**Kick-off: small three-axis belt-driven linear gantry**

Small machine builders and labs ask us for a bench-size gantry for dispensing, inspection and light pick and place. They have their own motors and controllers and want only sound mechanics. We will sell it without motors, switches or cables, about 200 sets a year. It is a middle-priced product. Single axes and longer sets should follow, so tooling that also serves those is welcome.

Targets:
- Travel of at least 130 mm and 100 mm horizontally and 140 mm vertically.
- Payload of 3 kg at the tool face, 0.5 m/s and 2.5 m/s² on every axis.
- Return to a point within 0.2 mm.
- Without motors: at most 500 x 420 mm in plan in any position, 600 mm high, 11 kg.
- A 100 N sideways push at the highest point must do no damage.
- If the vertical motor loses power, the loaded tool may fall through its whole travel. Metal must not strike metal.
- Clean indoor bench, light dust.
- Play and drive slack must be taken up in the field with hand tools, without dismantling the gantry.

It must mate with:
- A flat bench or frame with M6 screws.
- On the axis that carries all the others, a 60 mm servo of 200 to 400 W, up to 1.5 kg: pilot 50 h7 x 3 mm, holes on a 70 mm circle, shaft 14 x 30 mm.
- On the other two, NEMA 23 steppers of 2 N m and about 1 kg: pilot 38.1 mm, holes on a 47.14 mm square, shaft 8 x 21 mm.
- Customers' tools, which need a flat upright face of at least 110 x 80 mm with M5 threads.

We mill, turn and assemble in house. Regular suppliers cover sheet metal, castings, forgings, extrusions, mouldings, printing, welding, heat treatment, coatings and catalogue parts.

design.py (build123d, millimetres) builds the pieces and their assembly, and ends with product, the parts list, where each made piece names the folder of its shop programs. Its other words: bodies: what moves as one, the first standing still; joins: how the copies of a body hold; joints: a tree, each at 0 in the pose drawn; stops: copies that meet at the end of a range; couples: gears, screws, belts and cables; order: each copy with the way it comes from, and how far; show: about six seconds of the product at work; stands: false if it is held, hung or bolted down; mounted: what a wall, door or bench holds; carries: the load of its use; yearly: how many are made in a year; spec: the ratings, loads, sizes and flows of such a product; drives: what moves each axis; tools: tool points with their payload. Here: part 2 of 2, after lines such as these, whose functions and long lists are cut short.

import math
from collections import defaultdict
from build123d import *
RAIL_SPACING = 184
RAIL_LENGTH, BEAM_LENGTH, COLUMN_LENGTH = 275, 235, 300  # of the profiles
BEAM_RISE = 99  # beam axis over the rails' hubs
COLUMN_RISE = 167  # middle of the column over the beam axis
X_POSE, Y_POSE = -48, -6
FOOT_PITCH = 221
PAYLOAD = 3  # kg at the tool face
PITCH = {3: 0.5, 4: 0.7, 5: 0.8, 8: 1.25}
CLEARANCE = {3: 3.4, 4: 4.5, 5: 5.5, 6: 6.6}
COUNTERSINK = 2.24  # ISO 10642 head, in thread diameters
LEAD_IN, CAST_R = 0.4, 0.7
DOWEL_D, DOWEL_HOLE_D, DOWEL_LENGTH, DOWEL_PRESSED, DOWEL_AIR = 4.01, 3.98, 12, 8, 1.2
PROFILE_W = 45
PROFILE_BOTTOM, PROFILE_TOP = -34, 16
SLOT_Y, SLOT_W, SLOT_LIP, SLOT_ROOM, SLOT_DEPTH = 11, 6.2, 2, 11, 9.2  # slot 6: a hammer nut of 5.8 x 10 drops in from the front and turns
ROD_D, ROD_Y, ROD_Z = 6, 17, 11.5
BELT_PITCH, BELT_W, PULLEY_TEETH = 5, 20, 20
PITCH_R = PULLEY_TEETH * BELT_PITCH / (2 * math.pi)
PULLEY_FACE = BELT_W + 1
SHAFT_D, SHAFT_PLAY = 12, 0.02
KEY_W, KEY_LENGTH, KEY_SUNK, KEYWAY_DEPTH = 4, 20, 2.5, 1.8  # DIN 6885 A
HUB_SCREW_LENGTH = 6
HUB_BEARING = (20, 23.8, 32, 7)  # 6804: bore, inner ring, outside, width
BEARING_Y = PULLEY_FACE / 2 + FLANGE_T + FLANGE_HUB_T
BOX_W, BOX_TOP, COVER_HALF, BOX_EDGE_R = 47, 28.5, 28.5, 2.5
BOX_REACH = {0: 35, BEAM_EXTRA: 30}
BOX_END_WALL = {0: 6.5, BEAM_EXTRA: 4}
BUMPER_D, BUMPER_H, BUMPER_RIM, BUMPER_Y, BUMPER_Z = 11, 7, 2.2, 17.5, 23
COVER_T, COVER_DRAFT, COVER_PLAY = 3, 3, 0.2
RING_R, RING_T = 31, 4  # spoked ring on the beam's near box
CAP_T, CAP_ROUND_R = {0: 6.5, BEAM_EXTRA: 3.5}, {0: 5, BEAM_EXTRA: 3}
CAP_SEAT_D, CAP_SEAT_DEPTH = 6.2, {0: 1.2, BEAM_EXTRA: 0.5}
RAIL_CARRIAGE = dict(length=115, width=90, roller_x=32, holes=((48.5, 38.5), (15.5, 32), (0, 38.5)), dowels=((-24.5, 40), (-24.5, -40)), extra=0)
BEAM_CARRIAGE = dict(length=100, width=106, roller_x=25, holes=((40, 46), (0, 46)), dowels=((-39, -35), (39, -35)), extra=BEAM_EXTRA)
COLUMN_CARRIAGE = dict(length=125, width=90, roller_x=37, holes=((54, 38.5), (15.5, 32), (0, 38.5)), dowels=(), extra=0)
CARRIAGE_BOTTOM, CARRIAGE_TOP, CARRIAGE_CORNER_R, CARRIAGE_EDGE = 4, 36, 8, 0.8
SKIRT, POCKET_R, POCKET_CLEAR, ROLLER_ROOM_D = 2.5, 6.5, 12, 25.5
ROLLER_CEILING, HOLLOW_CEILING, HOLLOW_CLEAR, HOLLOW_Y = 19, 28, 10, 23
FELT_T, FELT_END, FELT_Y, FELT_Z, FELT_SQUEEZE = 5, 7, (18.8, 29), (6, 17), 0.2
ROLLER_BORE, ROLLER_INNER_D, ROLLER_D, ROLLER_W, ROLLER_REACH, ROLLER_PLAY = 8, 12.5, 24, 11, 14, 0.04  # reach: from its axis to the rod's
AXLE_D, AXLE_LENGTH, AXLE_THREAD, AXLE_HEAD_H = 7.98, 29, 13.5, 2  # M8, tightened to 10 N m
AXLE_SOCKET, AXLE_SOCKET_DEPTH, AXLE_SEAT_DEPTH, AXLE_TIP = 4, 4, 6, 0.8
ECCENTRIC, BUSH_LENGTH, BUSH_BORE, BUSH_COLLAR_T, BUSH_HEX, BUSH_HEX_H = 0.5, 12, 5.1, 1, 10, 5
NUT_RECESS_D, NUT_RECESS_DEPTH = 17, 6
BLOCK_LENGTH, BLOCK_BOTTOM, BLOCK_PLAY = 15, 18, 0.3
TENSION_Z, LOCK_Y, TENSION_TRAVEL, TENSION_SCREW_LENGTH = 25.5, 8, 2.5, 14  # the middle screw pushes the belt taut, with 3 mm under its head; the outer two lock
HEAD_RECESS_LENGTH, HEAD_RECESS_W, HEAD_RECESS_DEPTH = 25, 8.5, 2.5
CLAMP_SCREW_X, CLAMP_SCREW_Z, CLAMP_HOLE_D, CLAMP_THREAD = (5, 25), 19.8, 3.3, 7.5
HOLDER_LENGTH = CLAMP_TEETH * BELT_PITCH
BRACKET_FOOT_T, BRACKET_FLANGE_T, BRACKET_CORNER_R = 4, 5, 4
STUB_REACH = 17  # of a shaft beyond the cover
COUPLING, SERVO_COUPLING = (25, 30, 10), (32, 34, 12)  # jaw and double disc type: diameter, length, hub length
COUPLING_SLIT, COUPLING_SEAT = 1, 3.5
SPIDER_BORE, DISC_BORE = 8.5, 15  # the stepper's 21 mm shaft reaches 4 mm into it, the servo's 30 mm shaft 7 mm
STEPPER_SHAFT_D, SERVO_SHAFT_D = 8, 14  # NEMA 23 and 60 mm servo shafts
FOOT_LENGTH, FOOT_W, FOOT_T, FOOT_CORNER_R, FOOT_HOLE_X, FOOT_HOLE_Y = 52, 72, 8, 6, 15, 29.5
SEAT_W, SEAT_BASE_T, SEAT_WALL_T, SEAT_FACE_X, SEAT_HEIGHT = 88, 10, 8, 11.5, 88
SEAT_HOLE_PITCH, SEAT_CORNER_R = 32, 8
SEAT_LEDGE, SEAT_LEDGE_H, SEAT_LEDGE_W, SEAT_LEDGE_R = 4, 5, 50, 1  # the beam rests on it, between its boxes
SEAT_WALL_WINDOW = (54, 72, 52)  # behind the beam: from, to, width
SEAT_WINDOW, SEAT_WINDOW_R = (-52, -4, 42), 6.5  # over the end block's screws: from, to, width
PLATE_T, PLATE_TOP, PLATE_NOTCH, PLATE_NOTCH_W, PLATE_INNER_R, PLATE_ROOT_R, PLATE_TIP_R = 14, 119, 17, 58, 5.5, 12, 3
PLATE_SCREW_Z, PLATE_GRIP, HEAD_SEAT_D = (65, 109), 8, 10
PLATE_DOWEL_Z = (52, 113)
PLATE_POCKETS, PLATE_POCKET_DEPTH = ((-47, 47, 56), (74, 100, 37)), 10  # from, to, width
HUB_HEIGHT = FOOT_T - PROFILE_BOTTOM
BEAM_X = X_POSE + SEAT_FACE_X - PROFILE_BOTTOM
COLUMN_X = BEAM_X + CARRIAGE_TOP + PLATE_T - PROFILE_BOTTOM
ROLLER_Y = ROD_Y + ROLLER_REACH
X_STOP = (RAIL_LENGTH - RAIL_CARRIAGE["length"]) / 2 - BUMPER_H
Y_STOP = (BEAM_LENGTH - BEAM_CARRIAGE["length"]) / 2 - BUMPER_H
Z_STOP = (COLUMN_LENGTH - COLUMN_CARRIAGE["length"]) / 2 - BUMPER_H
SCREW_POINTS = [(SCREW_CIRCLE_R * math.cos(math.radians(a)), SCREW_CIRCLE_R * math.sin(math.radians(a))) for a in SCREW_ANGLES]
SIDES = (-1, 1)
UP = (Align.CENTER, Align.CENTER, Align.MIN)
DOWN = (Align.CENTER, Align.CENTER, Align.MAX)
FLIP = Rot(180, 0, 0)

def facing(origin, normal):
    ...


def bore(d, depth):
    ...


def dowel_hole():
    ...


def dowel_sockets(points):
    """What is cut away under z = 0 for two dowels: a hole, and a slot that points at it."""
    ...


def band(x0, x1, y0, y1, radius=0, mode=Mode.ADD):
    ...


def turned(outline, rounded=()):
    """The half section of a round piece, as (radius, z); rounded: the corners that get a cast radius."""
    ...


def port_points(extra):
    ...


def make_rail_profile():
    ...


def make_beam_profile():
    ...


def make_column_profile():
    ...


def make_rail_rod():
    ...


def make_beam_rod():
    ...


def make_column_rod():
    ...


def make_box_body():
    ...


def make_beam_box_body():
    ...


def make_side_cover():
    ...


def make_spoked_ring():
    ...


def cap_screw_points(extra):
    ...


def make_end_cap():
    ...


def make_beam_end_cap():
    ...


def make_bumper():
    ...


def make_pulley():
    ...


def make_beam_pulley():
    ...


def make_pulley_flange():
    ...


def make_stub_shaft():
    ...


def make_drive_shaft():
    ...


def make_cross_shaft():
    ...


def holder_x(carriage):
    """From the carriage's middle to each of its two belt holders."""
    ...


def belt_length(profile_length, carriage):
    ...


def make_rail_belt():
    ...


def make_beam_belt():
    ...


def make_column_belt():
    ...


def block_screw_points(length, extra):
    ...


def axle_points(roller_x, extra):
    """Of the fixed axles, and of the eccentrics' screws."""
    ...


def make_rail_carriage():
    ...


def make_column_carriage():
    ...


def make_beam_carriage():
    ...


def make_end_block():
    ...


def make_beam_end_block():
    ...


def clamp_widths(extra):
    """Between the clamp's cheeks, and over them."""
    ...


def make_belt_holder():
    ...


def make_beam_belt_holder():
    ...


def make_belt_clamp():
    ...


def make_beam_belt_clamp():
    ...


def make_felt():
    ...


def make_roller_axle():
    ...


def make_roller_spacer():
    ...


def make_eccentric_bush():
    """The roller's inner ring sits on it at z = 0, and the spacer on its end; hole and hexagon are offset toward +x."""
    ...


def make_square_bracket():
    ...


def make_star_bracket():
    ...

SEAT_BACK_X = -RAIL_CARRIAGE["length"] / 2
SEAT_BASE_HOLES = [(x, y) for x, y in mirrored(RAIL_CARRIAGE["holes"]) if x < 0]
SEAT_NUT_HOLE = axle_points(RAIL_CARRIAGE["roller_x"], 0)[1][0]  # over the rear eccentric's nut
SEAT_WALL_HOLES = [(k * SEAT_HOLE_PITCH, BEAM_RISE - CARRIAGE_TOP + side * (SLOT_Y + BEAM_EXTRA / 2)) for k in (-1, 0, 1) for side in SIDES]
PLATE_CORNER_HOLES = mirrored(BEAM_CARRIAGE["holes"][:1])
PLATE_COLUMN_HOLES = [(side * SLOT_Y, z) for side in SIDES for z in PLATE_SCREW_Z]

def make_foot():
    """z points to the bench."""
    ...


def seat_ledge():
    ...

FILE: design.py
def make_beam_seat():
    """Its origin is the middle of the carriage's face."""
    ledge, sockets = seat_ledge(), FLIP * dowel_sockets([(x, -y) for x, y in RAIL_CARRIAGE["dowels"]])
    with BuildPart() as part:
        with BuildSketch(Plane.XZ):
            band(SEAT_BACK_X, SEAT_FACE_X, 0, SEAT_BASE_T)
            band(SEAT_FACE_X - SEAT_WALL_T, SEAT_FACE_X, 0, SEAT_HEIGHT)
        extrude(amount=SEAT_W / 2, both=True)
        fillet(part.edges().filter_by(Axis.X).group_by(Axis.Z)[-1], SEAT_CORNER_R)
        fillet(part.edges().filter_by(Axis.Z).group_by(Axis.X)[0], SEAT_CORNER_R)
        extrude(ledge, amount=SEAT_LEDGE)
        chamfer(part.faces().sort_by(Axis.X)[-1].edges(), LEAD_IN)
        with BuildSketch():
            band(*SEAT_WINDOW[:2], -SEAT_WINDOW[2] / 2, SEAT_WINDOW[2] / 2, SEAT_WINDOW_R)
            with Locations(SEAT_NUT_HOLE):
                Circle(NUT_RECESS_D / 2)
            with Locations(SEAT_BASE_HOLES):
                Circle(CLEARANCE[5] / 2)
        extrude(amount=SEAT_BASE_T, mode=Mode.SUBTRACT)
        add(sockets, mode=Mode.SUBTRACT)
        with BuildSketch(Plane.YZ.offset(SEAT_FACE_X)):
            band(-SEAT_WALL_WINDOW[2] / 2, SEAT_WALL_WINDOW[2] / 2, *SEAT_WALL_WINDOW[:2], SEAT_WINDOW_R)
            with Locations(SEAT_WALL_HOLES):
                Circle(CLEARANCE[5] / 2)
        extrude(amount=-SEAT_WALL_T, mode=Mode.SUBTRACT)
    return part.part


def plate_outline():
    half, high = BEAM_CARRIAGE["length"] / 2, BEAM_CARRIAGE["width"] / 2
    with BuildSketch() as outline:
        RectangleRounded(2 * half, 2 * high, CARRIAGE_CORNER_R)
        band(-PROFILE_W / 2, PROFILE_W / 2, 0, PLATE_TOP, PLATE_TIP_R)
        fillet(outline.vertices().filter_by(lambda v: abs(v.Y - high) < 0.1 and abs(v.X) < PROFILE_W / 2 + 0.1), PLATE_ROOT_R)
        for end in SIDES:  # notches over the carriage's end screws
            band(end * (half - PLATE_NOTCH), end * (half + PLATE_NOTCH), -PLATE_NOTCH_W / 2, PLATE_NOTCH_W / 2, PLATE_INNER_R, Mode.SUBTRACT)
        fillet(outline.vertices().filter_by(lambda v: abs(v.X) > half - 0.1 and abs(v.Y) < PLATE_NOTCH_W / 2 + 0.1), PLATE_TIP_R)
    return outline.sketch


def make_column_plate():
    """It lies on the beam's carriage at z = 0; y is up."""
    outline, sockets = plate_outline(), FLIP * dowel_sockets(BEAM_CARRIAGE["dowels"])
    with BuildPart() as part:
        extrude(outline, amount=PLATE_T)
        chamfer(part.edges().group_by(Axis.Z)[-1], CARRIAGE_EDGE)
        add(sockets, mode=Mode.SUBTRACT)
        with Locations([(0, z, PLATE_T) for z in PLATE_DOWEL_Z]):
            dowel_hole()
        with BuildSketch():
            for start, end, width in PLATE_POCKETS:
                band(-width / 2, width / 2, start, end, POCKET_R)
        extrude(amount=PLATE_POCKET_DEPTH, mode=Mode.SUBTRACT)
        with Locations([(x, y, PLATE_T) for x, y in PLATE_CORNER_HOLES], [facing((x, y, 0), (0, 0, -1)) for x, y in PLATE_COLUMN_HOLES]):
            bore(HEAD_SEAT_D, PLATE_T - PLATE_GRIP)
            bore(CLEARANCE[5], PLATE_T)
    return part.part


# Bought parts

def hex_socket(top, across, depth):
    with BuildPart() as socket:
        with BuildSketch(Plane.XY.offset(top)):
            RegularPolygon(across / 2, 6, major_radius=False)
        extrude(amount=-depth)
    return socket.part


def make_cap_screw(d, length):  # ISO 4762
    head, key = {3: (5.5, 2.5), 4: (7, 3), 5: (8.5, 4)}[d]
    with BuildPart() as part:
        revolve(turned([(0, -length), (0.38 * d, -length), (d / 2, 0.12 * d - length), (d / 2, 0), (head / 2, 0), (head / 2, 0.9 * d), (head / 2 - 0.08 * d, d), (0, d)]), Axis.Z)
        add(hex_socket(d, key, 0.55 * d), mode=Mode.SUBTRACT)
    return part.part


def make_button_screw(d, length):  # ISO 7380
    head, high, key = 1.9 * d, 0.55 * d, {3: 2, 5: 3}[d]
    with BuildPart() as part:
        with BuildSketch(Plane.XZ):
            with BuildLine():
                Polyline((0.2 * head + 0.1, high), (0, high), (0, -length), (0.38 * d, -length), (d / 2, 0.12 * d - length), (d / 2, 0), (head / 2, 0), (head / 2, 0.15 * high))
                RadiusArc((head / 2, 0.15 * high), (0.2 * head + 0.1, high), -0.6 * head)
            make_face()
        revolve(axis=Axis.Z)
        add(hex_socket(high, key, 0.35 * d), mode=Mode.SUBTRACT)
    return part.part


def make_countersunk_screw(d, length):  # ISO 10642
    head, key = COUNTERSINK * d, {3: 2, 4: 2.5, 5: 3}[d]
    with BuildPart() as part:
        revolve(turned([(0, -length), (0.4 * d, -length), (d / 2, 0.1 * d - length), (d / 2, (d - head) / 2), (head / 2, 0), (0, 0)]), Axis.Z)
        add(hex_socket(0, key, 0.44 * d), mode=Mode.SUBTRACT)
    return part.part


def make_set_screw(d, length):  # ISO 4026
    with BuildPart() as part:
        Cylinder(d / 2, length, align=DOWN)
        chamfer(part.edges().sort_by(Axis.Z)[0], 0.12 * d)
        add(hex_socket(0, d / 2, 0.39 * length), mode=Mode.SUBTRACT)
    return part.part


def make_ring(inner, outer, width):
    with BuildPart() as part:
        Cylinder(outer / 2, width, align=UP)
        Hole(inner / 2)
    return part.part


def make_inner_ring(bearing):
    return make_ring(bearing[0], bearing[1], bearing[3])


def make_outer_ring(bearing):
    return make_ring(bearing[1] + 0.1, bearing[2], bearing[3])


def make_roller_inner_ring():
    with BuildPart() as part:
        Cylinder(ROLLER_INNER_D / 2, ROLLER_W)
        Hole(ROLLER_BORE / 2)
    return part.part


def make_roller():
    with BuildPart() as part:
        Cylinder(ROLLER_D / 2, ROLLER_W)
        chamfer(part.edges().filter_by(GeomType.CIRCLE), LEAD_IN)
        Torus(ROLLER_REACH, ROD_D / 2 + ROLLER_PLAY, mode=Mode.SUBTRACT)
        Hole((ROLLER_INNER_D + 0.1) / 2)
    return part.part


def make_flange_nut():
    with BuildPart() as part:
        revolve(turned([(0, 0), (5.9, 0), (5.9, 1), (4, 1.8), (0, 1.8)]), Axis.Z)
        with BuildSketch():
            RegularPolygon(8 / 2, 6, major_radius=False)
        extrude(amount=5)
        Hole(5 / 2)
    return part.part


def make_dowel():  # ISO 8734
    r = DOWEL_D / 2
    with BuildPart() as part:
        revolve(turned([(0, 0), (r - 0.2, 0), (r, 0.6), (r, DOWEL_LENGTH), (0, DOWEL_LENGTH)]), Axis.Z)
        fillet(part.edges().sort_by(Axis.Z)[-1], 0.3)
    return part.part


def make_key():
    with BuildPart() as part:
        with BuildSketch():
            SlotOverall(KEY_LENGTH, KEY_W)
        extrude(amount=KEY_W)
        chamfer(part.edges().group_by(Axis.Z)[0] + part.edges().group_by(Axis.Z)[-1], 0.2)
    return part.part


def make_slot_nut():
    """M5 hammer nut for slot 6, turned and tight: its shoulders bear on the lips at z = 0. Two corners are round, so that it turns one way."""
    width = 5.8
    with BuildPart() as part:
        for length, height in ((10, -3.1), (width, 1.3)):
            with BuildSketch() as plan:
                Rectangle(width, length)
                fillet(plan.vertices().filter_by(lambda v: v.X * v.Y > 0), 2.6)
            extrude(amount=height)
        Hole(5 / 2)
    return part.part


def coupling_jaws(d, start_angle, count, span):
    """Sectors round the axis of a jaw coupling."""
    reach = d * math.tan(math.radians(span / 2))
    with BuildSketch() as jaws:
        with PolarLocations(0, count, start_angle=start_angle):
            Polygon((d / 8, 0), (d, -reach), (d, reach), align=None)
        Circle(d / 2, mode=Mode.INTERSECT)
        Circle(d / 4, mode=Mode.SUBTRACT)
    return jaws.sketch


def coupling_screw_seat(size):
    d, _, hub = size
    return facing(((d + SHAFT_D) / 4, COUPLING_SEAT, hub / 2), (0, 1, 0))


def make_coupling_hub(size, bore_d):
    """A slit hub; its screw enters from +y."""
    d, _, hub = size
    with BuildPart() as part:
        Cylinder(d / 2, hub, align=UP)
        Hole(bore_d / 2)
        Box(d, COUPLING_SLIT, hub, align=(Align.MIN, Align.CENTER, Align.MIN), mode=Mode.SUBTRACT)
        with Locations(coupling_screw_seat(size)):
            Cylinder(3, d, align=UP, mode=Mode.SUBTRACT)
            bore(CLEARANCE[3], COUPLING_SEAT)
            bore(3, d)
    return part.part


def make_jaw_hub(size, bore_d):
    d, length, hub = size
    body, jaws = make_coupling_hub(size, bore_d), Plane.XY.offset(hub) * coupling_jaws(d, 135, 2, 45)
    with BuildPart() as part:
        add(body)
        extrude(jaws, amount=length - 2 * hub - 1)
    return part.part


def make_disc_pack(size):
    d, length, hub = size
    with BuildPart() as part:
        with BuildSketch(Plane.XY.offset(hub)):
            Circle(d / 2 - 0.5)
            Circle(DISC_BORE / 2, mode=Mode.SUBTRACT)
        extrude(amount=length - 2 * hub)
    return part.part


def make_coupling_spider(size):
    d, length, hub = size
    jaws = coupling_jaws(d, 45, 4, 45)
    with BuildPart() as part:
        with BuildSketch(Plane.XY.offset(hub)):
            Circle(d / 2 - 0.2)
            add(jaws, mode=Mode.SUBTRACT)
            Circle(SPIDER_BORE / 2, mode=Mode.SUBTRACT)
        extrude(amount=length - 2 * hub)
    return part.part


# Where each copy stands, what it moves with, and when it goes in

places, bodies = defaultdict(list), defaultdict(list, base=[])
joins, joints, couples, stops = [], [], [], []


def copy(piece, place, body):
    places[piece].append(place)
    bodies[body].append(f"{piece}-{len(places[piece])}")
    return bodies[body][-1]


def way(frame, *vector):
    return [round(v, 6) + 0 for v in (frame * Pos(*vector)).position - frame.position]


def step(copies, frame, vector, travel, **more):
    return {"put": copies, "from": way(frame, *vector), "travel": travel, **more}


def run_aside(steps, frame, distance):
    """All that the steps have put, moved along a module."""
    moved = {name: way(frame, distance, 0, 0) for one in steps for name in one.get("put", ()) if not name.startswith("@")}
    return moved | run_aside([inner for one in steps for inner in one.get("steps", ())], frame, distance) if steps else moved


def group(name, steps, frame, vector, travel, **more):
    return [{"group": name, "steps": steps}, step([f"@{name}"], frame, vector, travel, **more)]


def hinge(name, on, place):
    joints.append({"name": name, "type": "hinge", "on": on, "moves": name, "at": list(place.position), "axis": way(place, 0, 0, 1)})


def add_dowels(spots, owner, body):
    """spots: the mouths of their holes, z outward. Gives the step that presses them in."""
    pins = [copy("Dowel", spot * Pos(0, 0, -DOWEL_PRESSED), body) for spot in spots]
    joins.extend([pin, owner, "press"] for pin in pins)
    return step(pins, spots[0], (0, 0, 1), DOWEL_LENGTH)


def add_roller(name, place, eccentric, body):
    """place: the middle of the roller. Gives the roller's copy and the steps that fit it."""
    hinge(name, body, place)
    roller, under = copy("Roller", place, name), place * Pos(0, 0, -ROLLER_W / 2)
    steps = [{"put": [roller, copy("Roller inner ring", place, body)]},
             step([copy("Eccentric bush" if eccentric else "Roller axle", under, body)], place, (0, 0, -1), 35),
             step([copy("Roller spacer", place * Pos(0, 0, ROLLER_W / 2), body)], place, (0, 0, 1), 25)]
    locking = []
    if eccentric:
        steps.append(step([copy("Eccentric screw", under * Pos(ECCENTRIC, 0, -BUSH_COLLAR_T - BUSH_HEX_H) * FLIP, body)], place, (0, 0, -1), 40))
        locking.append(step([copy("Eccentric nut", place * Pos(ECCENTRIC, 0, CARRIAGE_TOP - NUT_RECESS_DEPTH - ROD_Z), body)], place, (0, 0, 1), 10))
    return roller, group(name, steps, place, (0, 0, -1), 40) + locking


def add_carriage(name, kind, frame, carriage, body):
    """Gives the copies that others meet, and the steps that build the carriage, whose tunnel stays open."""
    e, half = carriage["extra"] / 2, carriage["length"] / 2
    met = dict(body=copy(f"{kind} carriage", frame, body), rollers=[])
    steps = [{"put": [met["body"]]}]
    if carriage["dowels"]:
        steps.append(add_dowels([frame * Pos(x, y, CARRIAGE_TOP) for x, y in carriage["dowels"]], met["body"], body))
    for end, label in zip(SIDES, ("rear", "front")):
        for side, sort in zip(SIDES, ("fixed", "eccentric")):
            centre = frame * Pos(end * carriage["roller_x"], side * (ROLLER_Y + e), ROD_Z) * Rot(0, 0, 90 - 90 * end)
            roller, fitting = add_roller(f"{name} {label} {sort} roller", centre, side > 0, body)
            met["rollers"].append((f"{name} {label} {sort} roller", roller, side))
            pad = Plane((end * (half - FELT_END) - side * FELT_T / 2, side * (ROD_Y + e), ROD_Z), x_dir=(0, side, 0), z_dir=(side, 0, 0))
            steps += [step([copy("Felt", frame * pad.location, body)], frame, (0, 0, -1), 20), *fitting]
    return met, steps


def add_belt_end(name, at, carriage, prefix, body, carriage_away, with_block):
    """at: the carriage, with this end toward +x. Gives the clamp, and the steps that lay it in the profile's channel, shut it on the belt, and close the carriage.
    Each end of the slack belt is clamped in the open, beside the carriage, and then slides into the tunnel. with_block: its end block goes in with it."""
    extra, half = carriage["extra"], carriage["length"] / 2
    held = at * Pos(holder_x(carriage), 0, 0)
    clamp, holder, block = copy(prefix("Belt clamp"), held, body), copy(prefix("Belt holder"), held, body), copy(prefix("End block"), at * Pos(half, 0, 0), body)
    jack = step([copy("Tension screw", at * facing((half - BLOCK_LENGTH - TENSION_TRAVEL + TENSION_SCREW_LENGTH, 0, TENSION_Z), (1, 0, 0)), body)], at, (1, 0, 0), 20)
    locks = step([copy("Lock screw", at * facing((half - HEAD_RECESS_DEPTH, side * LOCK_Y, TENSION_Z), (1, 0, 0)), body) for side in SIDES], at, (1, 0, 0), 30)
    closing = [step([copy("Block screw", at * Pos(x, y, CARRIAGE_TOP), body) for x, y in block_screw_points(2 * half, extra) if x > 0], at, (0, 0, 1), 15)]
    if with_block:
        clamping = group(f"{name} tensioner", [{"put": [block]}, jack, step([holder], at, (-1, 0, 0), 10), locks], at, (0, 0, 1), 20, aside=carriage_away)
    else:
        clamping, closing = [step([holder], at, (0, 0, 1), 20, aside=carriage_away)], [step([block], at, (1, 0, 0), 20), *closing, jack, locks]
    for side in SIDES:
        seats = [held * facing((x, side * clamp_widths(extra)[1] / 2, CLAMP_SCREW_Z), (0, side, 0)) for x in CLAMP_SCREW_X]
        clamping.append(step([copy("Clamp screw", seat, body) for seat in seats], at, (0, side, 0), 30, aside=carriage_away))
    return dict(clamp=clamp, laying=step([clamp], at, (0, 0, 1), 25, aside=carriage_away), clamping=clamping, closing=closing)


def add_box(name, frame, axle, prefix, extra, bodies_of, shaft=None, top=None):
    """frame: the hub, with the profile toward -x. axle: the pulley, turned to meet its belt, z along the module's -y.
    top: the bracket or ring that lies on the cover on the axle's +z side.
    Gives the copies that others meet, the steps that mount the open box, and those that fill and close it once the belt runs through it."""
    body, wheel = bodies_of
    e, reach = extra / 2, BOX_REACH[extra]
    box = copy(prefix("Box body"), frame, body)
    bumpers = [copy("Bumper", frame * facing((-reach, side * (BUMPER_Y + e), BUMPER_Z), (-1, 0, 0)), body) for side in SIDES]
    joins.extend([bumper, box, "press"] for bumper in bumpers)
    screws = [copy(prefix("Box screw"), frame * facing((BOX_END_WALL[extra] - reach, y, z), (1, 0, 0)), body) for y, z in port_points(extra)]
    mounting = [*group(f"{name} box", [{"put": [box]}, step(bumpers, frame, (-1, 0, 0), 12)], frame, (1, 0, 0), 20), step(screws, frame, (1, 0, 0), 80)]
    hub = copy(prefix("Pulley"), axle, wheel)
    turning = [{"put": [hub]}]
    if shaft:
        seat = axle * Pos(0, 0, e)
        stub = copy(shaft, seat, wheel)
        key = copy("Key", seat * Plane((SHAFT_D / 2 - KEY_SUNK, 0, 0), x_dir=(0, 0, 1), z_dir=(1, 0, 0)).location, wheel)
        screw = copy("Hub screw", axle * facing((0, (SHAFT_D - SHAFT_PLAY) / 2 + HUB_SCREW_LENGTH, 0), (0, 1, 0)), wheel)
        turning += [*group(f"{name} shaft", [{"put": [stub]}, step([key], axle, (1, 0, 0), 6)], axle, (0, 0, 1), 70), step([screw], axle, (0, 1, 0), 12)]
    for side in SIDES:
        out = axle * (FLIP if side < 0 else Location())
        flange = copy("Pulley flange", out * Pos(0, 0, PULLEY_FACE / 2 + e), wheel)
        rings = [copy("Hub bearing inner ring", out * Pos(0, 0, BEARING_Y + e), wheel), copy("Hub bearing outer ring", out * Pos(0, 0, BEARING_Y + e), body)]
        joins.append([rings[0], hub, "press"])
        turning += [step([flange], out, (0, 0, 1), 35), step(rings, out, (0, 0, 1), 35)]
    steps = group(f"{name} pulley", turning, axle, (0, 0, 1), 75)  # into the belt's slack loop
    for side in SIDES:
        normal = Vector(way(axle, 0, 0, side))
        up = Vector(way(frame, 0, 0, 1))
        face = Plane(frame.position + normal * (BOX_W / 2 + e - COVER_T), x_dir=up.cross(normal), z_dir=normal).location
        steps.append(step([copy("Side cover", face, body)], face, (0, 0, 1), 35))
        piece, grip = "Cover screw", COVER_T
        if side > 0 and top:
            steps.append(step([copy(top, face * Pos(0, 0, COVER_T), body)], face, (0, 0, 1), 25))
            piece, grip = ("Ring screw", COVER_T + RING_T) if top == "Spoked ring" else ("Bracket screw", COVER_T + BRACKET_FOOT_T)
        steps.append(step([copy(piece, face * Pos(x, y, grip), body) for x, y in SCREW_POINTS], face, (0, 0, 1), 65))
    end = frame * Plane.YZ.offset(COVER_HALF).location
    steps += [step([copy(prefix("End cap"), end, body)], end, (0, 0, 1), 10),
              step([copy(prefix("Cap screw"), end * Pos(y, z, CAP_T[extra] - CAP_SEAT_DEPTH[extra]), body) for y, z in cap_screw_points(extra)], end, (0, 0, 1), 15)]
    return dict(pulley=hub, shaft=stub if shaft else None, bumper=bumpers[0], axle=axle, cover=face), mounting, steps


def add_coupling(pieces, size, place, shafts, body):
    """place: where the first shaft ends; pieces: its hub, the spider or disc pack, and the other hub. Gives the steps that push it on and tighten it."""
    at = place * Pos(0, 0, -size[2])
    ends = (at, at * Pos(0, 0, size[1]) * Rot(0, 180, 0))
    parts = [copy(piece, spot, body) for piece, spot in zip(pieces, (at, *ends))]
    joins.extend([hub, shaft, "clamp"] for hub, shaft in zip(parts[::2], shafts))
    screws = [copy("Coupling screw", end * coupling_screw_seat(size), body) for end in ends]
    return step(parts, at, (0, 0, 1), 50), step(screws, at, (0, 1, 0), 35)


def add_module(name, kind, frame, length, carriage, position, axis, on, moves, drive, shaft, bracket=None, ring=None):
    """One belt module. Its drive box is at -x, and a motor bracket on that box's -y side."""
    extra = carriage["extra"]
    e, hub_x = extra / 2, length / 2 + BOX_REACH[extra]
    prefix = (lambda piece: f"Beam {piece.lower()}") if extra else str
    met = dict(profile=copy(f"{kind} profile", frame, on))
    rods = {side: copy(f"{kind} rod", frame * facing((0, side * (ROD_Y + e), ROD_Z), (1, 0, 0)), on) for side in SIDES}
    joins.extend([rod, met["profile"], "crimp"] for rod in rods.values())
    slider, building = add_carriage(name, kind, frame * Pos(position, 0, 0), carriage, moves)
    steps = [{"put": [met["profile"]]}, *(step([rod], frame, (0, side, 0), 10) for side, rod in rods.items())]  # then the lips are rolled shut
    steps += group(f"{name} carriage", building, frame, (-1, 0, 0), length / 2 + position + carriage["length"] / 2 + 5)
    band_copy, stop = copy(f"{kind} belt", frame, on), (length - carriage["length"]) / 2 - BUMPER_H
    filling, belt_ends = [], []
    for end, label, wheel in ((-1, "drive", drive), (1, "idler", f"{name} idler")):
        run = hub_x - end * position - holder_x(carriage)  # from the holder to the top of this pulley
        turn = -end * math.degrees((BELT_PITCH / 2 - run) % BELT_PITCH / PITCH_R)
        axle, about = frame * Pos(end * hub_x, 0, 0) * Rot(90, 0, 0) * Rot(0, 0, turn), Rot(0, 0, 90 - 90 * end)
        met[label], mounting, closing = add_box(f"{name} {label}", frame * Pos(end * hub_x, 0, 0) * about, axle, prefix, extra,
                                                (on, wheel), shaft if end < 0 else None, bracket if end < 0 else ring)
        steps += mounting
        filling += closing
        far_stop = -math.copysign(stop, position + end * (holder_x(carriage) + HOLDER_LENGTH / 2))
        belt_ends.append(add_belt_end(f"{name} {label}", frame * Pos(position, 0, 0) * about, carriage, prefix, moves, run_aside(building, frame, far_stop - position), end < 0))
        if all(joint["name"] != wheel for joint in joints):
            hinge(wheel, on, axle)
    # The belt is threaded while both boxes are empty and open on both sides, and its ends are laid in the open clamps
    steps += [*(one["laying"] for one in belt_ends), {"put": [band_copy], "in_place": "threaded"}, *filling]
    steps += [fitting for stage in ("clamping", "closing") for one in belt_ends[::-1] for fitting in one[stage]]
    couples.append({"follows": f"{name} idler", "drive": drive, "between": [met["idler"]["pulley"], met["drive"]["pulley"]], "belt": band_copy})
    sense = round(Vector(way(frame, 1, 0, 0)).dot(Vector(next(joint["axis"] for joint in joints if joint["name"] == axis))))
    couples.extend({"follows": drive, "drive": axis, "ratio": -sense * 360 / (PULLEY_TEETH * BELT_PITCH), "between": [met["drive"]["pulley"], one["clamp"]], "belt": band_copy}
                   for one in belt_ends)
    couples.extend({"follows": joint, "drive": axis, "between": [roller, rods[side]], "friction": True} for joint, roller, side in slider["rollers"])
    return dict(met, carriage=slider["body"], steps=steps)


def add_slot_screws(piece, spots, grip, body):
    """spots: places on a profile's back, z outward and x along the slot. Gives the steps that drop the nuts in and turn them, and the screws."""
    dropping = [step([copy("Slot nut", spot * Pos(0, 0, -SLOT_LIP), body)], spot, (0, 0, 1), 10, turn={"at": list(spot.position), "axis": way(spot, 0, 0, 1), "angle": 90})
                for spot in spots]
    return dropping, [copy(piece, spot * Pos(0, 0, grip), body) for spot in spots]


WORLD = Location()
NEAR, FAR = (Pos(0, side * RAIL_SPACING / 2, HUB_HEIGHT) for side in SIDES)
BEAM = Plane((BEAM_X, 0, HUB_HEIGHT + BEAM_RISE), x_dir=(0, -1, 0), z_dir=(1, 0, 0)).location
COLUMN = Plane((COLUMN_X, Y_POSE, HUB_HEIGHT + BEAM_RISE + COLUMN_RISE), x_dir=(0, 0, 1), z_dir=(1, 0, 0)).location
PLATE = Plane((BEAM_X + CARRIAGE_TOP, Y_POSE, HUB_HEIGHT + BEAM_RISE), x_dir=(0, 1, 0), z_dir=(1, 0, 0)).location
TOOL_POINT = (COLUMN * Pos(-Z_STOP, 0, CARRIAGE_TOP)).position

joints += [
    {"name": "x", "type": "slide", "on": "base", "moves": "gantry", "at": [X_POSE, -RAIL_SPACING / 2, HUB_HEIGHT + ROD_Z], "axis": [1, 0, 0], "range": [-X_STOP - X_POSE, X_STOP - X_POSE]},
    {"name": "y", "type": "slide", "on": "gantry", "moves": "saddle", "at": list((BEAM * Pos(-Y_POSE, 0, ROD_Z)).position), "axis": [0, 1, 0], "range": [-Y_STOP - Y_POSE, Y_STOP - Y_POSE]},
    {"name": "z", "type": "slide", "on": "saddle", "moves": "tool carriage", "at": list((COLUMN * Pos(-Z_STOP, 0, ROD_Z)).position), "axis": [0, 0, 1], "range": [0, 2 * Z_STOP]},
]
near = add_module("near rail", "Rail", NEAR, RAIL_LENGTH, RAIL_CARRIAGE, X_POSE, "x", "base", "gantry", "x drive", "Drive shaft", "Square bracket")
far = add_module("far rail", "Rail", FAR, RAIL_LENGTH, RAIL_CARRIAGE, X_POSE, "x", "base", "gantry", "x drive", "Stub shaft")
beam = add_module("beam", "Beam", BEAM, BEAM_LENGTH, BEAM_CARRIAGE, -Y_POSE, "y", "gantry", "saddle", "y drive", "Stub shaft", "Star bracket", "Spoked ring")
column = add_module("column", "Column", COLUMN, COLUMN_LENGTH, COLUMN_CARRIAGE, -Z_STOP, "z", "saddle", "tool carriage", "z drive", "Stub shaft", "Star bracket")

STEPPER_PARTS = ("Coupling hub", "Coupling spider", "Coupling motor hub")
SERVO_PARTS = ("Servo coupling hub", "Servo coupling disc pack", "Servo coupling motor hub")
SHAFT_PARTS = ("Coupling hub", "Coupling spider", "Coupling hub")
for axis, module, ends, parts, size in (("x", near, ("drive", "idler"), SERVO_PARTS, SERVO_COUPLING),
                                        ("y", beam, ("idler", "drive"), STEPPER_PARTS, COUPLING),
                                        ("z", column, ("drive", "idler"), STEPPER_PARTS, COUPLING)):
    module["steps"] += add_coupling(parts, size, module["drive"]["cover"] * Pos(0, 0, COVER_T + STUB_REACH), [module["drive"]["shaft"]], f"{axis} drive")
    travel = next(joint["range"] for joint in joints if joint["name"] == axis)
    stops += [{"joint": axis, "at": at, "between": [module["carriage"], module[end]["bumper"]]} for at, end in zip(travel, ends)]

# The cross shaft ties the rails' drive pulleys together
cross_shaft, tightening = copy("Cross shaft", Pos(0, RAIL_SPACING / 2, 0) * near["drive"]["axle"], "x drive"), []
for module, side in zip((near, far), SIDES):
    tip = Plane(module["drive"]["axle"].position - Vector(0, side * (BOX_W / 2 + STUB_REACH), 0), x_dir=(side, 0, 0), z_dir=(0, -side, 0)).location
    pushing, screwing = add_coupling(SHAFT_PARTS, COUPLING, tip, [module["drive"]["shaft"], cross_shaft], "x drive")
    module["steps"].append(pushing)
    tightening.append(screwing)

for module, rail in ((near, NEAR), (far, FAR)):
    for end in SIDES:
        under = rail * Pos(end * FOOT_PITCH / 2, 0, PROFILE_BOTTOM) * FLIP
        nuts, screws = add_slot_screws("Foot screw", [under * Pos(0, side * SLOT_Y, 0) for side in SIDES], FOOT_T, "base")
        module["steps"] += [*nuts, step([copy("Foot", under, "base")], under, (0, 0, 1), 10), step(screws, under, (0, 0, 1), 20)]

seat_steps, beam_screws = [], []
for side, rail in zip(SIDES, (NEAR, FAR)):
    seat = rail * Pos(X_POSE, 0, CARRIAGE_TOP)
    seat_steps += [step([copy("Beam seat", seat, "gantry")], seat, (0, 0, 1), 10),
                   step([copy("Seat screw", seat * Pos(x, y, SEAT_BASE_T), "gantry") for x, y in SEAT_BASE_HOLES], seat, (0, 0, 1), 25)]
    spots = [seat * Plane((SEAT_FACE_X, y, z), x_dir=(0, -side, 0), z_dir=(-1, 0, 0)).location for y, z in SEAT_WALL_HOLES if y * side <= 0]
    nuts, screws = add_slot_screws("Beam screw", spots, SEAT_WALL_T, "gantry")
    beam["steps"] += nuts
    beam_screws += screws

nuts, column_screws = add_slot_screws("Plate screw", [PLATE * Plane((x, y, PLATE_T), x_dir=(0, 1, 0), z_dir=(0, 0, -1)).location for x, y in PLATE_COLUMN_HOLES], PLATE_GRIP, "saddle")
column["steps"] += nuts
plate = copy("Column plate", PLATE, "saddle")
plate_steps = [*group("plate", [{"put": [plate]}, add_dowels([PLATE * Pos(0, z, PLATE_T) for z in PLATE_DOWEL_Z], plate, "saddle")], PLATE, (0, 0, 1), 10),
               step([copy("Plate screw", PLATE * Pos(x, y, PLATE_GRIP), "saddle") for x, y in PLATE_CORNER_HOLES], PLATE, (0, 0, 1), 25)]

order = [
    {"group": "near rail", "steps": near["steps"]}, {"put": ["@near rail"]},
    step([cross_shaft], WORLD, (0, 1, 0), 15),
    *group("far rail", far["steps"], WORLD, (0, 1, 0), 40), *tightening,
    *seat_steps,
    *group("beam", beam["steps"], WORLD, (0, 0, 1), 120), step(beam_screws, WORLD, (-1, 0, 0), 20),
    *plate_steps,
    *group("column", column["steps"], WORLD, (1, 0, 0), 150), step(column_screws, WORLD, (-1, 0, 0), 25),
]

if __name__ == "__main__":
    def copies(piece, shape):
        return [place * shape for place in places[piece]]

    assembly = Compound(children=[
        *copies("Rail profile", make_rail_profile()),  # Rail profile
        *copies("Beam profile", make_beam_profile()),  # Beam profile
        *copies("Column profile", make_column_profile()),  # Column profile
        *copies("Rail rod", make_rail_rod()),  # Rail rod
        *copies("Beam rod", make_beam_rod()),  # Beam rod
        *copies("Column rod", make_column_rod()),  # Column rod
        *copies("Box body", make_box_body()),  # Box body
        *copies("Beam box body", make_beam_box_body()),  # Beam box body
        *copies("Side cover", make_side_cover()),  # Side cover
        *copies("Spoked ring", make_spoked_ring()),  # Spoked ring
        *copies("End cap", make_end_cap()),  # End cap
        *copies("Beam end cap", make_beam_end_cap()),  # Beam end cap
        *copies("Bumper", make_bumper()),  # Bumper
        *copies("Pulley", make_pulley()),  # Pulley
        *copies("Beam pulley", make_beam_pulley()),  # Beam pulley
        *copies("Pulley flange", make_pulley_flange()),  # Pulley flange
        *copies("Stub shaft", make_stub_shaft()),  # Stub shaft
        *copies("Drive shaft", make_drive_shaft()),  # Drive shaft
        *copies("Cross shaft", make_cross_shaft()),  # Cross shaft
        *copies("Rail carriage", make_rail_carriage()),  # Rail carriage
        *copies("Column carriage", make_column_carriage()),  # Column carriage
        *copies("Beam carriage", make_beam_carriage()),  # Beam carriage
        *copies("End block", make_end_block()),  # End block
        *copies("Beam end block", make_beam_end_block()),  # Beam end block
        *copies("Belt holder", make_belt_holder()),  # Belt holder
        *copies("Beam belt holder", make_beam_belt_holder()),  # Beam belt holder
        *copies("Belt clamp", make_belt_clamp()),  # Belt clamp
        *copies("Beam belt clamp", make_beam_belt_clamp()),  # Beam belt clamp
        *copies("Felt", make_felt()),  # Felt
        *copies("Roller axle", make_roller_axle()),  # Roller axle
        *copies("Roller spacer", make_roller_spacer()),  # Roller spacer
        *copies("Eccentric bush", make_eccentric_bush()),  # Eccentric bush
        *copies("Square bracket", make_square_bracket()),  # Square bracket
        *copies("Star bracket", make_star_bracket()),  # Star bracket
        *copies("Foot", make_foot()),  # Foot
        *copies("Beam seat", make_beam_seat()),  # Beam seat
        *copies("Column plate", make_column_plate()),  # Column plate
        *copies("Rail belt", make_rail_belt()),  # Rail belt

        *copies("Beam belt", make_beam_belt()),  # Beam belt
        *copies("Column belt", make_column_belt()),  # Column belt
        *copies("Hub bearing inner ring", make_inner_ring(HUB_BEARING)),  # Hub bearing inner ring
        *copies("Hub bearing outer ring", make_outer_ring(HUB_BEARING)),  # Hub bearing outer ring
        *copies("Roller", make_roller()),  # Roller
        *copies("Roller inner ring", make_roller_inner_ring()),  # Roller inner ring
        *copies("Eccentric screw", make_button_screw(5, 35)),  # Eccentric screw
        *copies("Eccentric nut", make_flange_nut()),  # Eccentric nut
        *copies("Dowel", make_dowel()),  # Dowel
        *copies("Servo coupling hub", make_coupling_hub(SERVO_COUPLING, SHAFT_D)),  # Servo coupling hub
        *copies("Servo coupling motor hub", make_coupling_hub(SERVO_COUPLING, SERVO_SHAFT_D)),  # Servo coupling motor hub
        *copies("Servo coupling disc pack", make_disc_pack(SERVO_COUPLING)),  # Servo coupling disc pack
        *copies("Coupling hub", make_jaw_hub(COUPLING, SHAFT_D)),  # Coupling hub
        *copies("Coupling motor hub", make_jaw_hub(COUPLING, STEPPER_SHAFT_D)),  # Coupling motor hub
        *copies("Coupling spider", make_coupling_spider(COUPLING)),  # Coupling spider
        *copies("Coupling screw", make_cap_screw(3, 10)),  # Coupling screw
        *copies("Key", make_key()),  # Key
        *copies("Slot nut", make_slot_nut()),  # Slot nut
        *copies("Box screw", make_cap_screw(5, 16)),  # Box screw
        *copies("Beam box screw", make_button_screw(5, 16)),  # Beam box screw
        *copies("Cover screw", make_button_screw(3, 10)),  # Cover screw
        *copies("Cap screw", make_button_screw(3, 10)),  # Cap screw
        *copies("Beam cap screw", make_button_screw(3, 8)),  # Beam cap screw
        *copies("Ring screw", make_countersunk_screw(3, 12)),  # Ring screw
        *copies("Bracket screw", make_cap_screw(3, 14)),  # Bracket screw
        *copies("Hub screw", make_set_screw(4, HUB_SCREW_LENGTH)),  # Hub screw
        *copies("Block screw", make_countersunk_screw(4, 12)),  # Block screw
        *copies("Clamp screw", make_button_screw(3, 8)),  # Clamp screw
        *copies("Tension screw", make_cap_screw(4, TENSION_SCREW_LENGTH)),  # Tension screw
        *copies("Lock screw", make_cap_screw(4, 25)),  # Lock screw
        *copies("Foot screw", make_countersunk_screw(5, 16)),  # Foot screw
        *copies("Seat screw", make_button_screw(5, 20)),  # Seat screw
        *copies("Beam screw", make_button_screw(5, 16)),  # Beam screw
        *copies("Plate screw", make_cap_screw(5, 16)),  # Plate screw
    ])


def made(name, material, finish, **more):
    return {name: {"folder": name.lower().replace(" ", "_"), "material": material, "finish": finish, **more}}


def thread(male, d, start, end):
    return {"male": male, "d": d, "pitch": PITCH[d], "from": list(start), "to": list(end)}


def axle_threads(carriage):
    return [thread(False, ROLLER_BORE, (x, y, CARRIAGE_TOP), (x, y, ROLLER_CEILING + AXLE_SEAT_DEPTH)) for x, y in axle_points(carriage["roller_x"], carriage["extra"])[0]]


def bought_belt(name, profile_length, carriage, finish):
    width, length = BELT_W + carriage["extra"], belt_length(profile_length, carriage) - 2 * holder_x(carriage)
    return {name: {"bought": f"timing belt HTD 5M, polyurethane with steel cords, {width} wide, open, {length:g} long", "material": "rubber", "finish": finish,
                   "grams": round(0.004 * width * length), "flexible": True}}


def bought_coupling(kind, parts, size, finish, grams, middle):
    unit, (x, _, z) = f"clamping {kind} coupling D{size[0]} L{size[1]}", coupling_screw_seat(size).position
    hub = {"bought": unit, "material": "aluminium 6061", "finish": finish, "grams": grams, "threads": [thread(False, 3, (x, -COUPLING_SLIT / 2, z), (x, -8, z))]}
    return dict(zip(parts, (hub, {"bought": unit, **middle}, hub)))


EXTRUDED, MACHINED = "aluminium 6063-T6", "aluminium 6061-T6"
BLACK, CHAMPAGNE, RED = "#222226 anodised aluminium", "#a8978a anodised aluminium", "#a5203f anodised aluminium"
STAINLESS = {"finish": "stainless steel"}
TRACK_ROLLER = {"bought": "track roller bearing LFR50/8-6, double-row angular contact, 8 x 24 x 11, grooved for a 6 mm rod, static 2.28 kN",
                "material": "hardened bearing steel, 60 HRC", "finish": "ground steel"}

product = {
    "name": "Three-axis belt-driven linear gantry",
    "yearly": 200,
    "pieces": {
        **made("Rail profile", EXTRUDED, CHAMPAGNE, set=True),
        **made("Beam profile", EXTRUDED, CHAMPAGNE, set=True),
        **made("Column profile", EXTRUDED, CHAMPAGNE, set=True),
        **made("Rail rod", "hardened shaft steel", "ground steel"),
        **made("Beam rod", "hardened shaft steel", "ground steel"),
        **made("Column rod", "hardened shaft steel", "ground steel"),
        **made("Box body", EXTRUDED, BLACK),
        **made("Beam box body", EXTRUDED, BLACK),
        **made("Side cover", "aluminium A380", "#222226 paint"),
        **made("Spoked ring", "aluminium 5052-H32", BLACK),
        **made("End cap", "PA6-GF30", "#222226 plastic"),
        **made("Beam end cap", "PA6-GF30", "#222226 plastic"),
        **made("Bumper", "TPU", "#4a9cc8 plastic"),
        **made("Pulley", EXTRUDED, RED),
        **made("Beam pulley", EXTRUDED, RED),
        **made("Pulley flange", MACHINED, "aluminium"),
        **made("Stub shaft", "stainless steel 303", "stainless steel"),
        **made("Drive shaft", "stainless steel 303", "stainless steel"),
        **made("Cross shaft", "stainless steel 303", "stainless steel"),
        **made("Rail carriage", EXTRUDED, BLACK, threads=axle_threads(RAIL_CARRIAGE)),
        **made("Column carriage", EXTRUDED, "#36343a anodised aluminium", threads=axle_threads(COLUMN_CARRIAGE)),
        **made("Beam carriage", EXTRUDED, BLACK, threads=axle_threads(BEAM_CARRIAGE)),
        **made("End block", MACHINED, BLACK),
        **made("Beam end block", MACHINED, BLACK),
        **made("Belt holder", MACHINED, "aluminium"),
        **made("Beam belt holder", MACHINED, "aluminium"),
        **made("Belt clamp", MACHINED, "aluminium"),
        **made("Beam belt clamp", MACHINED, "aluminium"),
        **made("Felt", "felt", "grey felt"),
        **made("Roller axle", "alloy steel 42CrMo4", "zinc steel", threads=[thread(True, ROLLER_BORE, (0, 0, AXLE_LENGTH), (0, 0, AXLE_LENGTH - AXLE_THREAD))]),
        **made("Roller spacer", "stainless steel 303", "stainless steel"),
        **made("Eccentric bush", "stainless steel 303", "stainless steel"),
        **made("Square bracket", "aluminium A356", "#222226 paint"),
        **made("Star bracket", "aluminium A356", "#222226 paint"),
        **made("Foot", "aluminium 5052-H32", BLACK),
        **made("Beam seat", EXTRUDED, BLACK),
        **made("Column plate", MACHINED, "aluminium"),
        **bought_belt("Rail belt", RAIL_LENGTH, RAIL_CARRIAGE, "#4a484c rubber"),
        **bought_belt("Beam belt", BEAM_LENGTH, BEAM_CARRIAGE, "#77767a rubber"),
        **bought_belt("Column belt", COLUMN_LENGTH, COLUMN_CARRIAGE, "#77767a rubber"),
        "Hub bearing inner ring": {"bought": "BEARING 6804", "grams": 6},
        "Hub bearing outer ring": {"bought": "BEARING 6804", "grams": 12},
        "Roller": {**TRACK_ROLLER, "grams": 15},
        "Roller inner ring": {**TRACK_ROLLER, "grams": 5},
        "Eccentric nut": {"bought": "serrated flange nut M5, class 8, zinc plated, DIN 6923", "material": "steel, class 8", "finish": "zinc steel", "grams": 2.1,
                          "threads": [thread(False, 5, (0, 0, 0), (0, 0, 5))]},
        "Dowel": {"bought": "hardened dowel pin 4 m6 x 12, steel, ISO 8734", "material": "hardened steel, 60 HRC", "finish": "ground steel", "grams": 1.18},
        **bought_coupling("double disc", SERVO_PARTS, SERVO_COUPLING, BLACK, 21, {"material": "stainless steel", **STAINLESS, "grams": 18}),
        **bought_coupling("jaw", STEPPER_PARTS, COUPLING, "aluminium", 12, {"material": "polyurethane", "finish": "#55565a plastic", "grams": 3}),
        "Key": {"bought": "parallel key DIN6885 A 4 x 4 x 20, steel C45", "material": "steel C45", "finish": "bright steel", "grams": 2.4},
        "Slot nut": {"bought": "hammer nut for profile 20, slot 6, M5, steel", "material": "mild steel", "finish": "zinc steel", "grams": 1.0,
                     "threads": [thread(False, 5, (0, 0, 1.3), (0, 0, -3.1))]},
        # All screws but those of the tensioners, eccentrics and couplings go in with medium threadlocker, and so do the fixed axles
        "Eccentric screw": {"bought": "ISO7380 M5x35", "finish": "zinc steel"},  # class 10.9
        "Box screw": {"bought": "ISO4762 M5x16", **STAINLESS},
        "Beam box screw": {"bought": "ISO7380 M5x16", **STAINLESS},
        "Coupling screw": {"bought": "ISO4762 M3x10"},
        "Cover screw": {"bought": "ISO7380 M3x10", **STAINLESS},
        "Cap screw": {"bought": "ISO7380 M3x10", **STAINLESS},
        "Beam cap screw": {"bought": "ISO7380 M3x8", **STAINLESS},
        "Ring screw": {"bought": "ISO10642 M3x12", "finish": "blackened steel"},
        "Bracket screw": {"bought": "ISO4762 M3x14", **STAINLESS},
        "Hub screw": {"bought": "ISO4026 M4x6"},
        "Block screw": {"bought": "ISO10642 M4x12", **STAINLESS},
        "Clamp screw": {"bought": "ISO7380 M3x8", **STAINLESS},
        "Tension screw": {"bought": f"ISO4762 M4x{TENSION_SCREW_LENGTH}", **STAINLESS},
        "Lock screw": {"bought": "ISO4762 M4x25", **STAINLESS},
        "Foot screw": {"bought": "ISO10642 M5x16", **STAINLESS},
        "Seat screw": {"bought": "ISO7380 M5x20", **STAINLESS},
        "Beam screw": {"bought": "ISO7380 M5x16", **STAINLESS},
        "Plate screw": {"bought": "ISO4762 M5x16", **STAINLESS},
    },
    "bodies": bodies,
    "joins": joins,
    "joints": joints,
    "stops": stops,
    "couples": couples,
    "order": order,
    "stands": False,
    "mounted": [f"Foot-{k}" for k in range(1, 5)],  # bolted to the buyer's frame
    # Sold bare: the buyer adds motors, switches, cables and guards. With the payload at 3 m/s2 the shafts ask for 0.9 (X), 0.5 (Y)
    # and 0.9 N m (Z). The tool carriage sinks to its bumpers unless the Z motor has a brake, of 1.2 N m or more.
    "drives": [],
    "tools": [{"on": column["carriage"], "at": list(TOOL_POINT), "payload_kg": PAYLOAD}],
    "carries": [{"on": [column["carriage"]], "newtons": round(9.81 * PAYLOAD)}],
    "show": [
        {"move": {"z": 140}, "seconds": 1},
        {"move": {"x": 110, "y": -42}, "seconds": 1.2},
        {"move": {"z": 20}, "seconds": 0.8},
        {"move": {"y": 55}, "seconds": 1, "steady": True},
        {"move": {"z": 140}, "seconds": 0.8},
        {"move": {"x": 0, "y": 0}, "seconds": 1.2},
        {"move": {"z": 0}, "seconds": 1},
    ],
    "spec": {"grams": 8400,
             "mates": [["Star bracket-1", "NEMA 23"], ["Star bracket-2", "NEMA 23"], ["Square bracket-1", "PCD 70"]]},
}
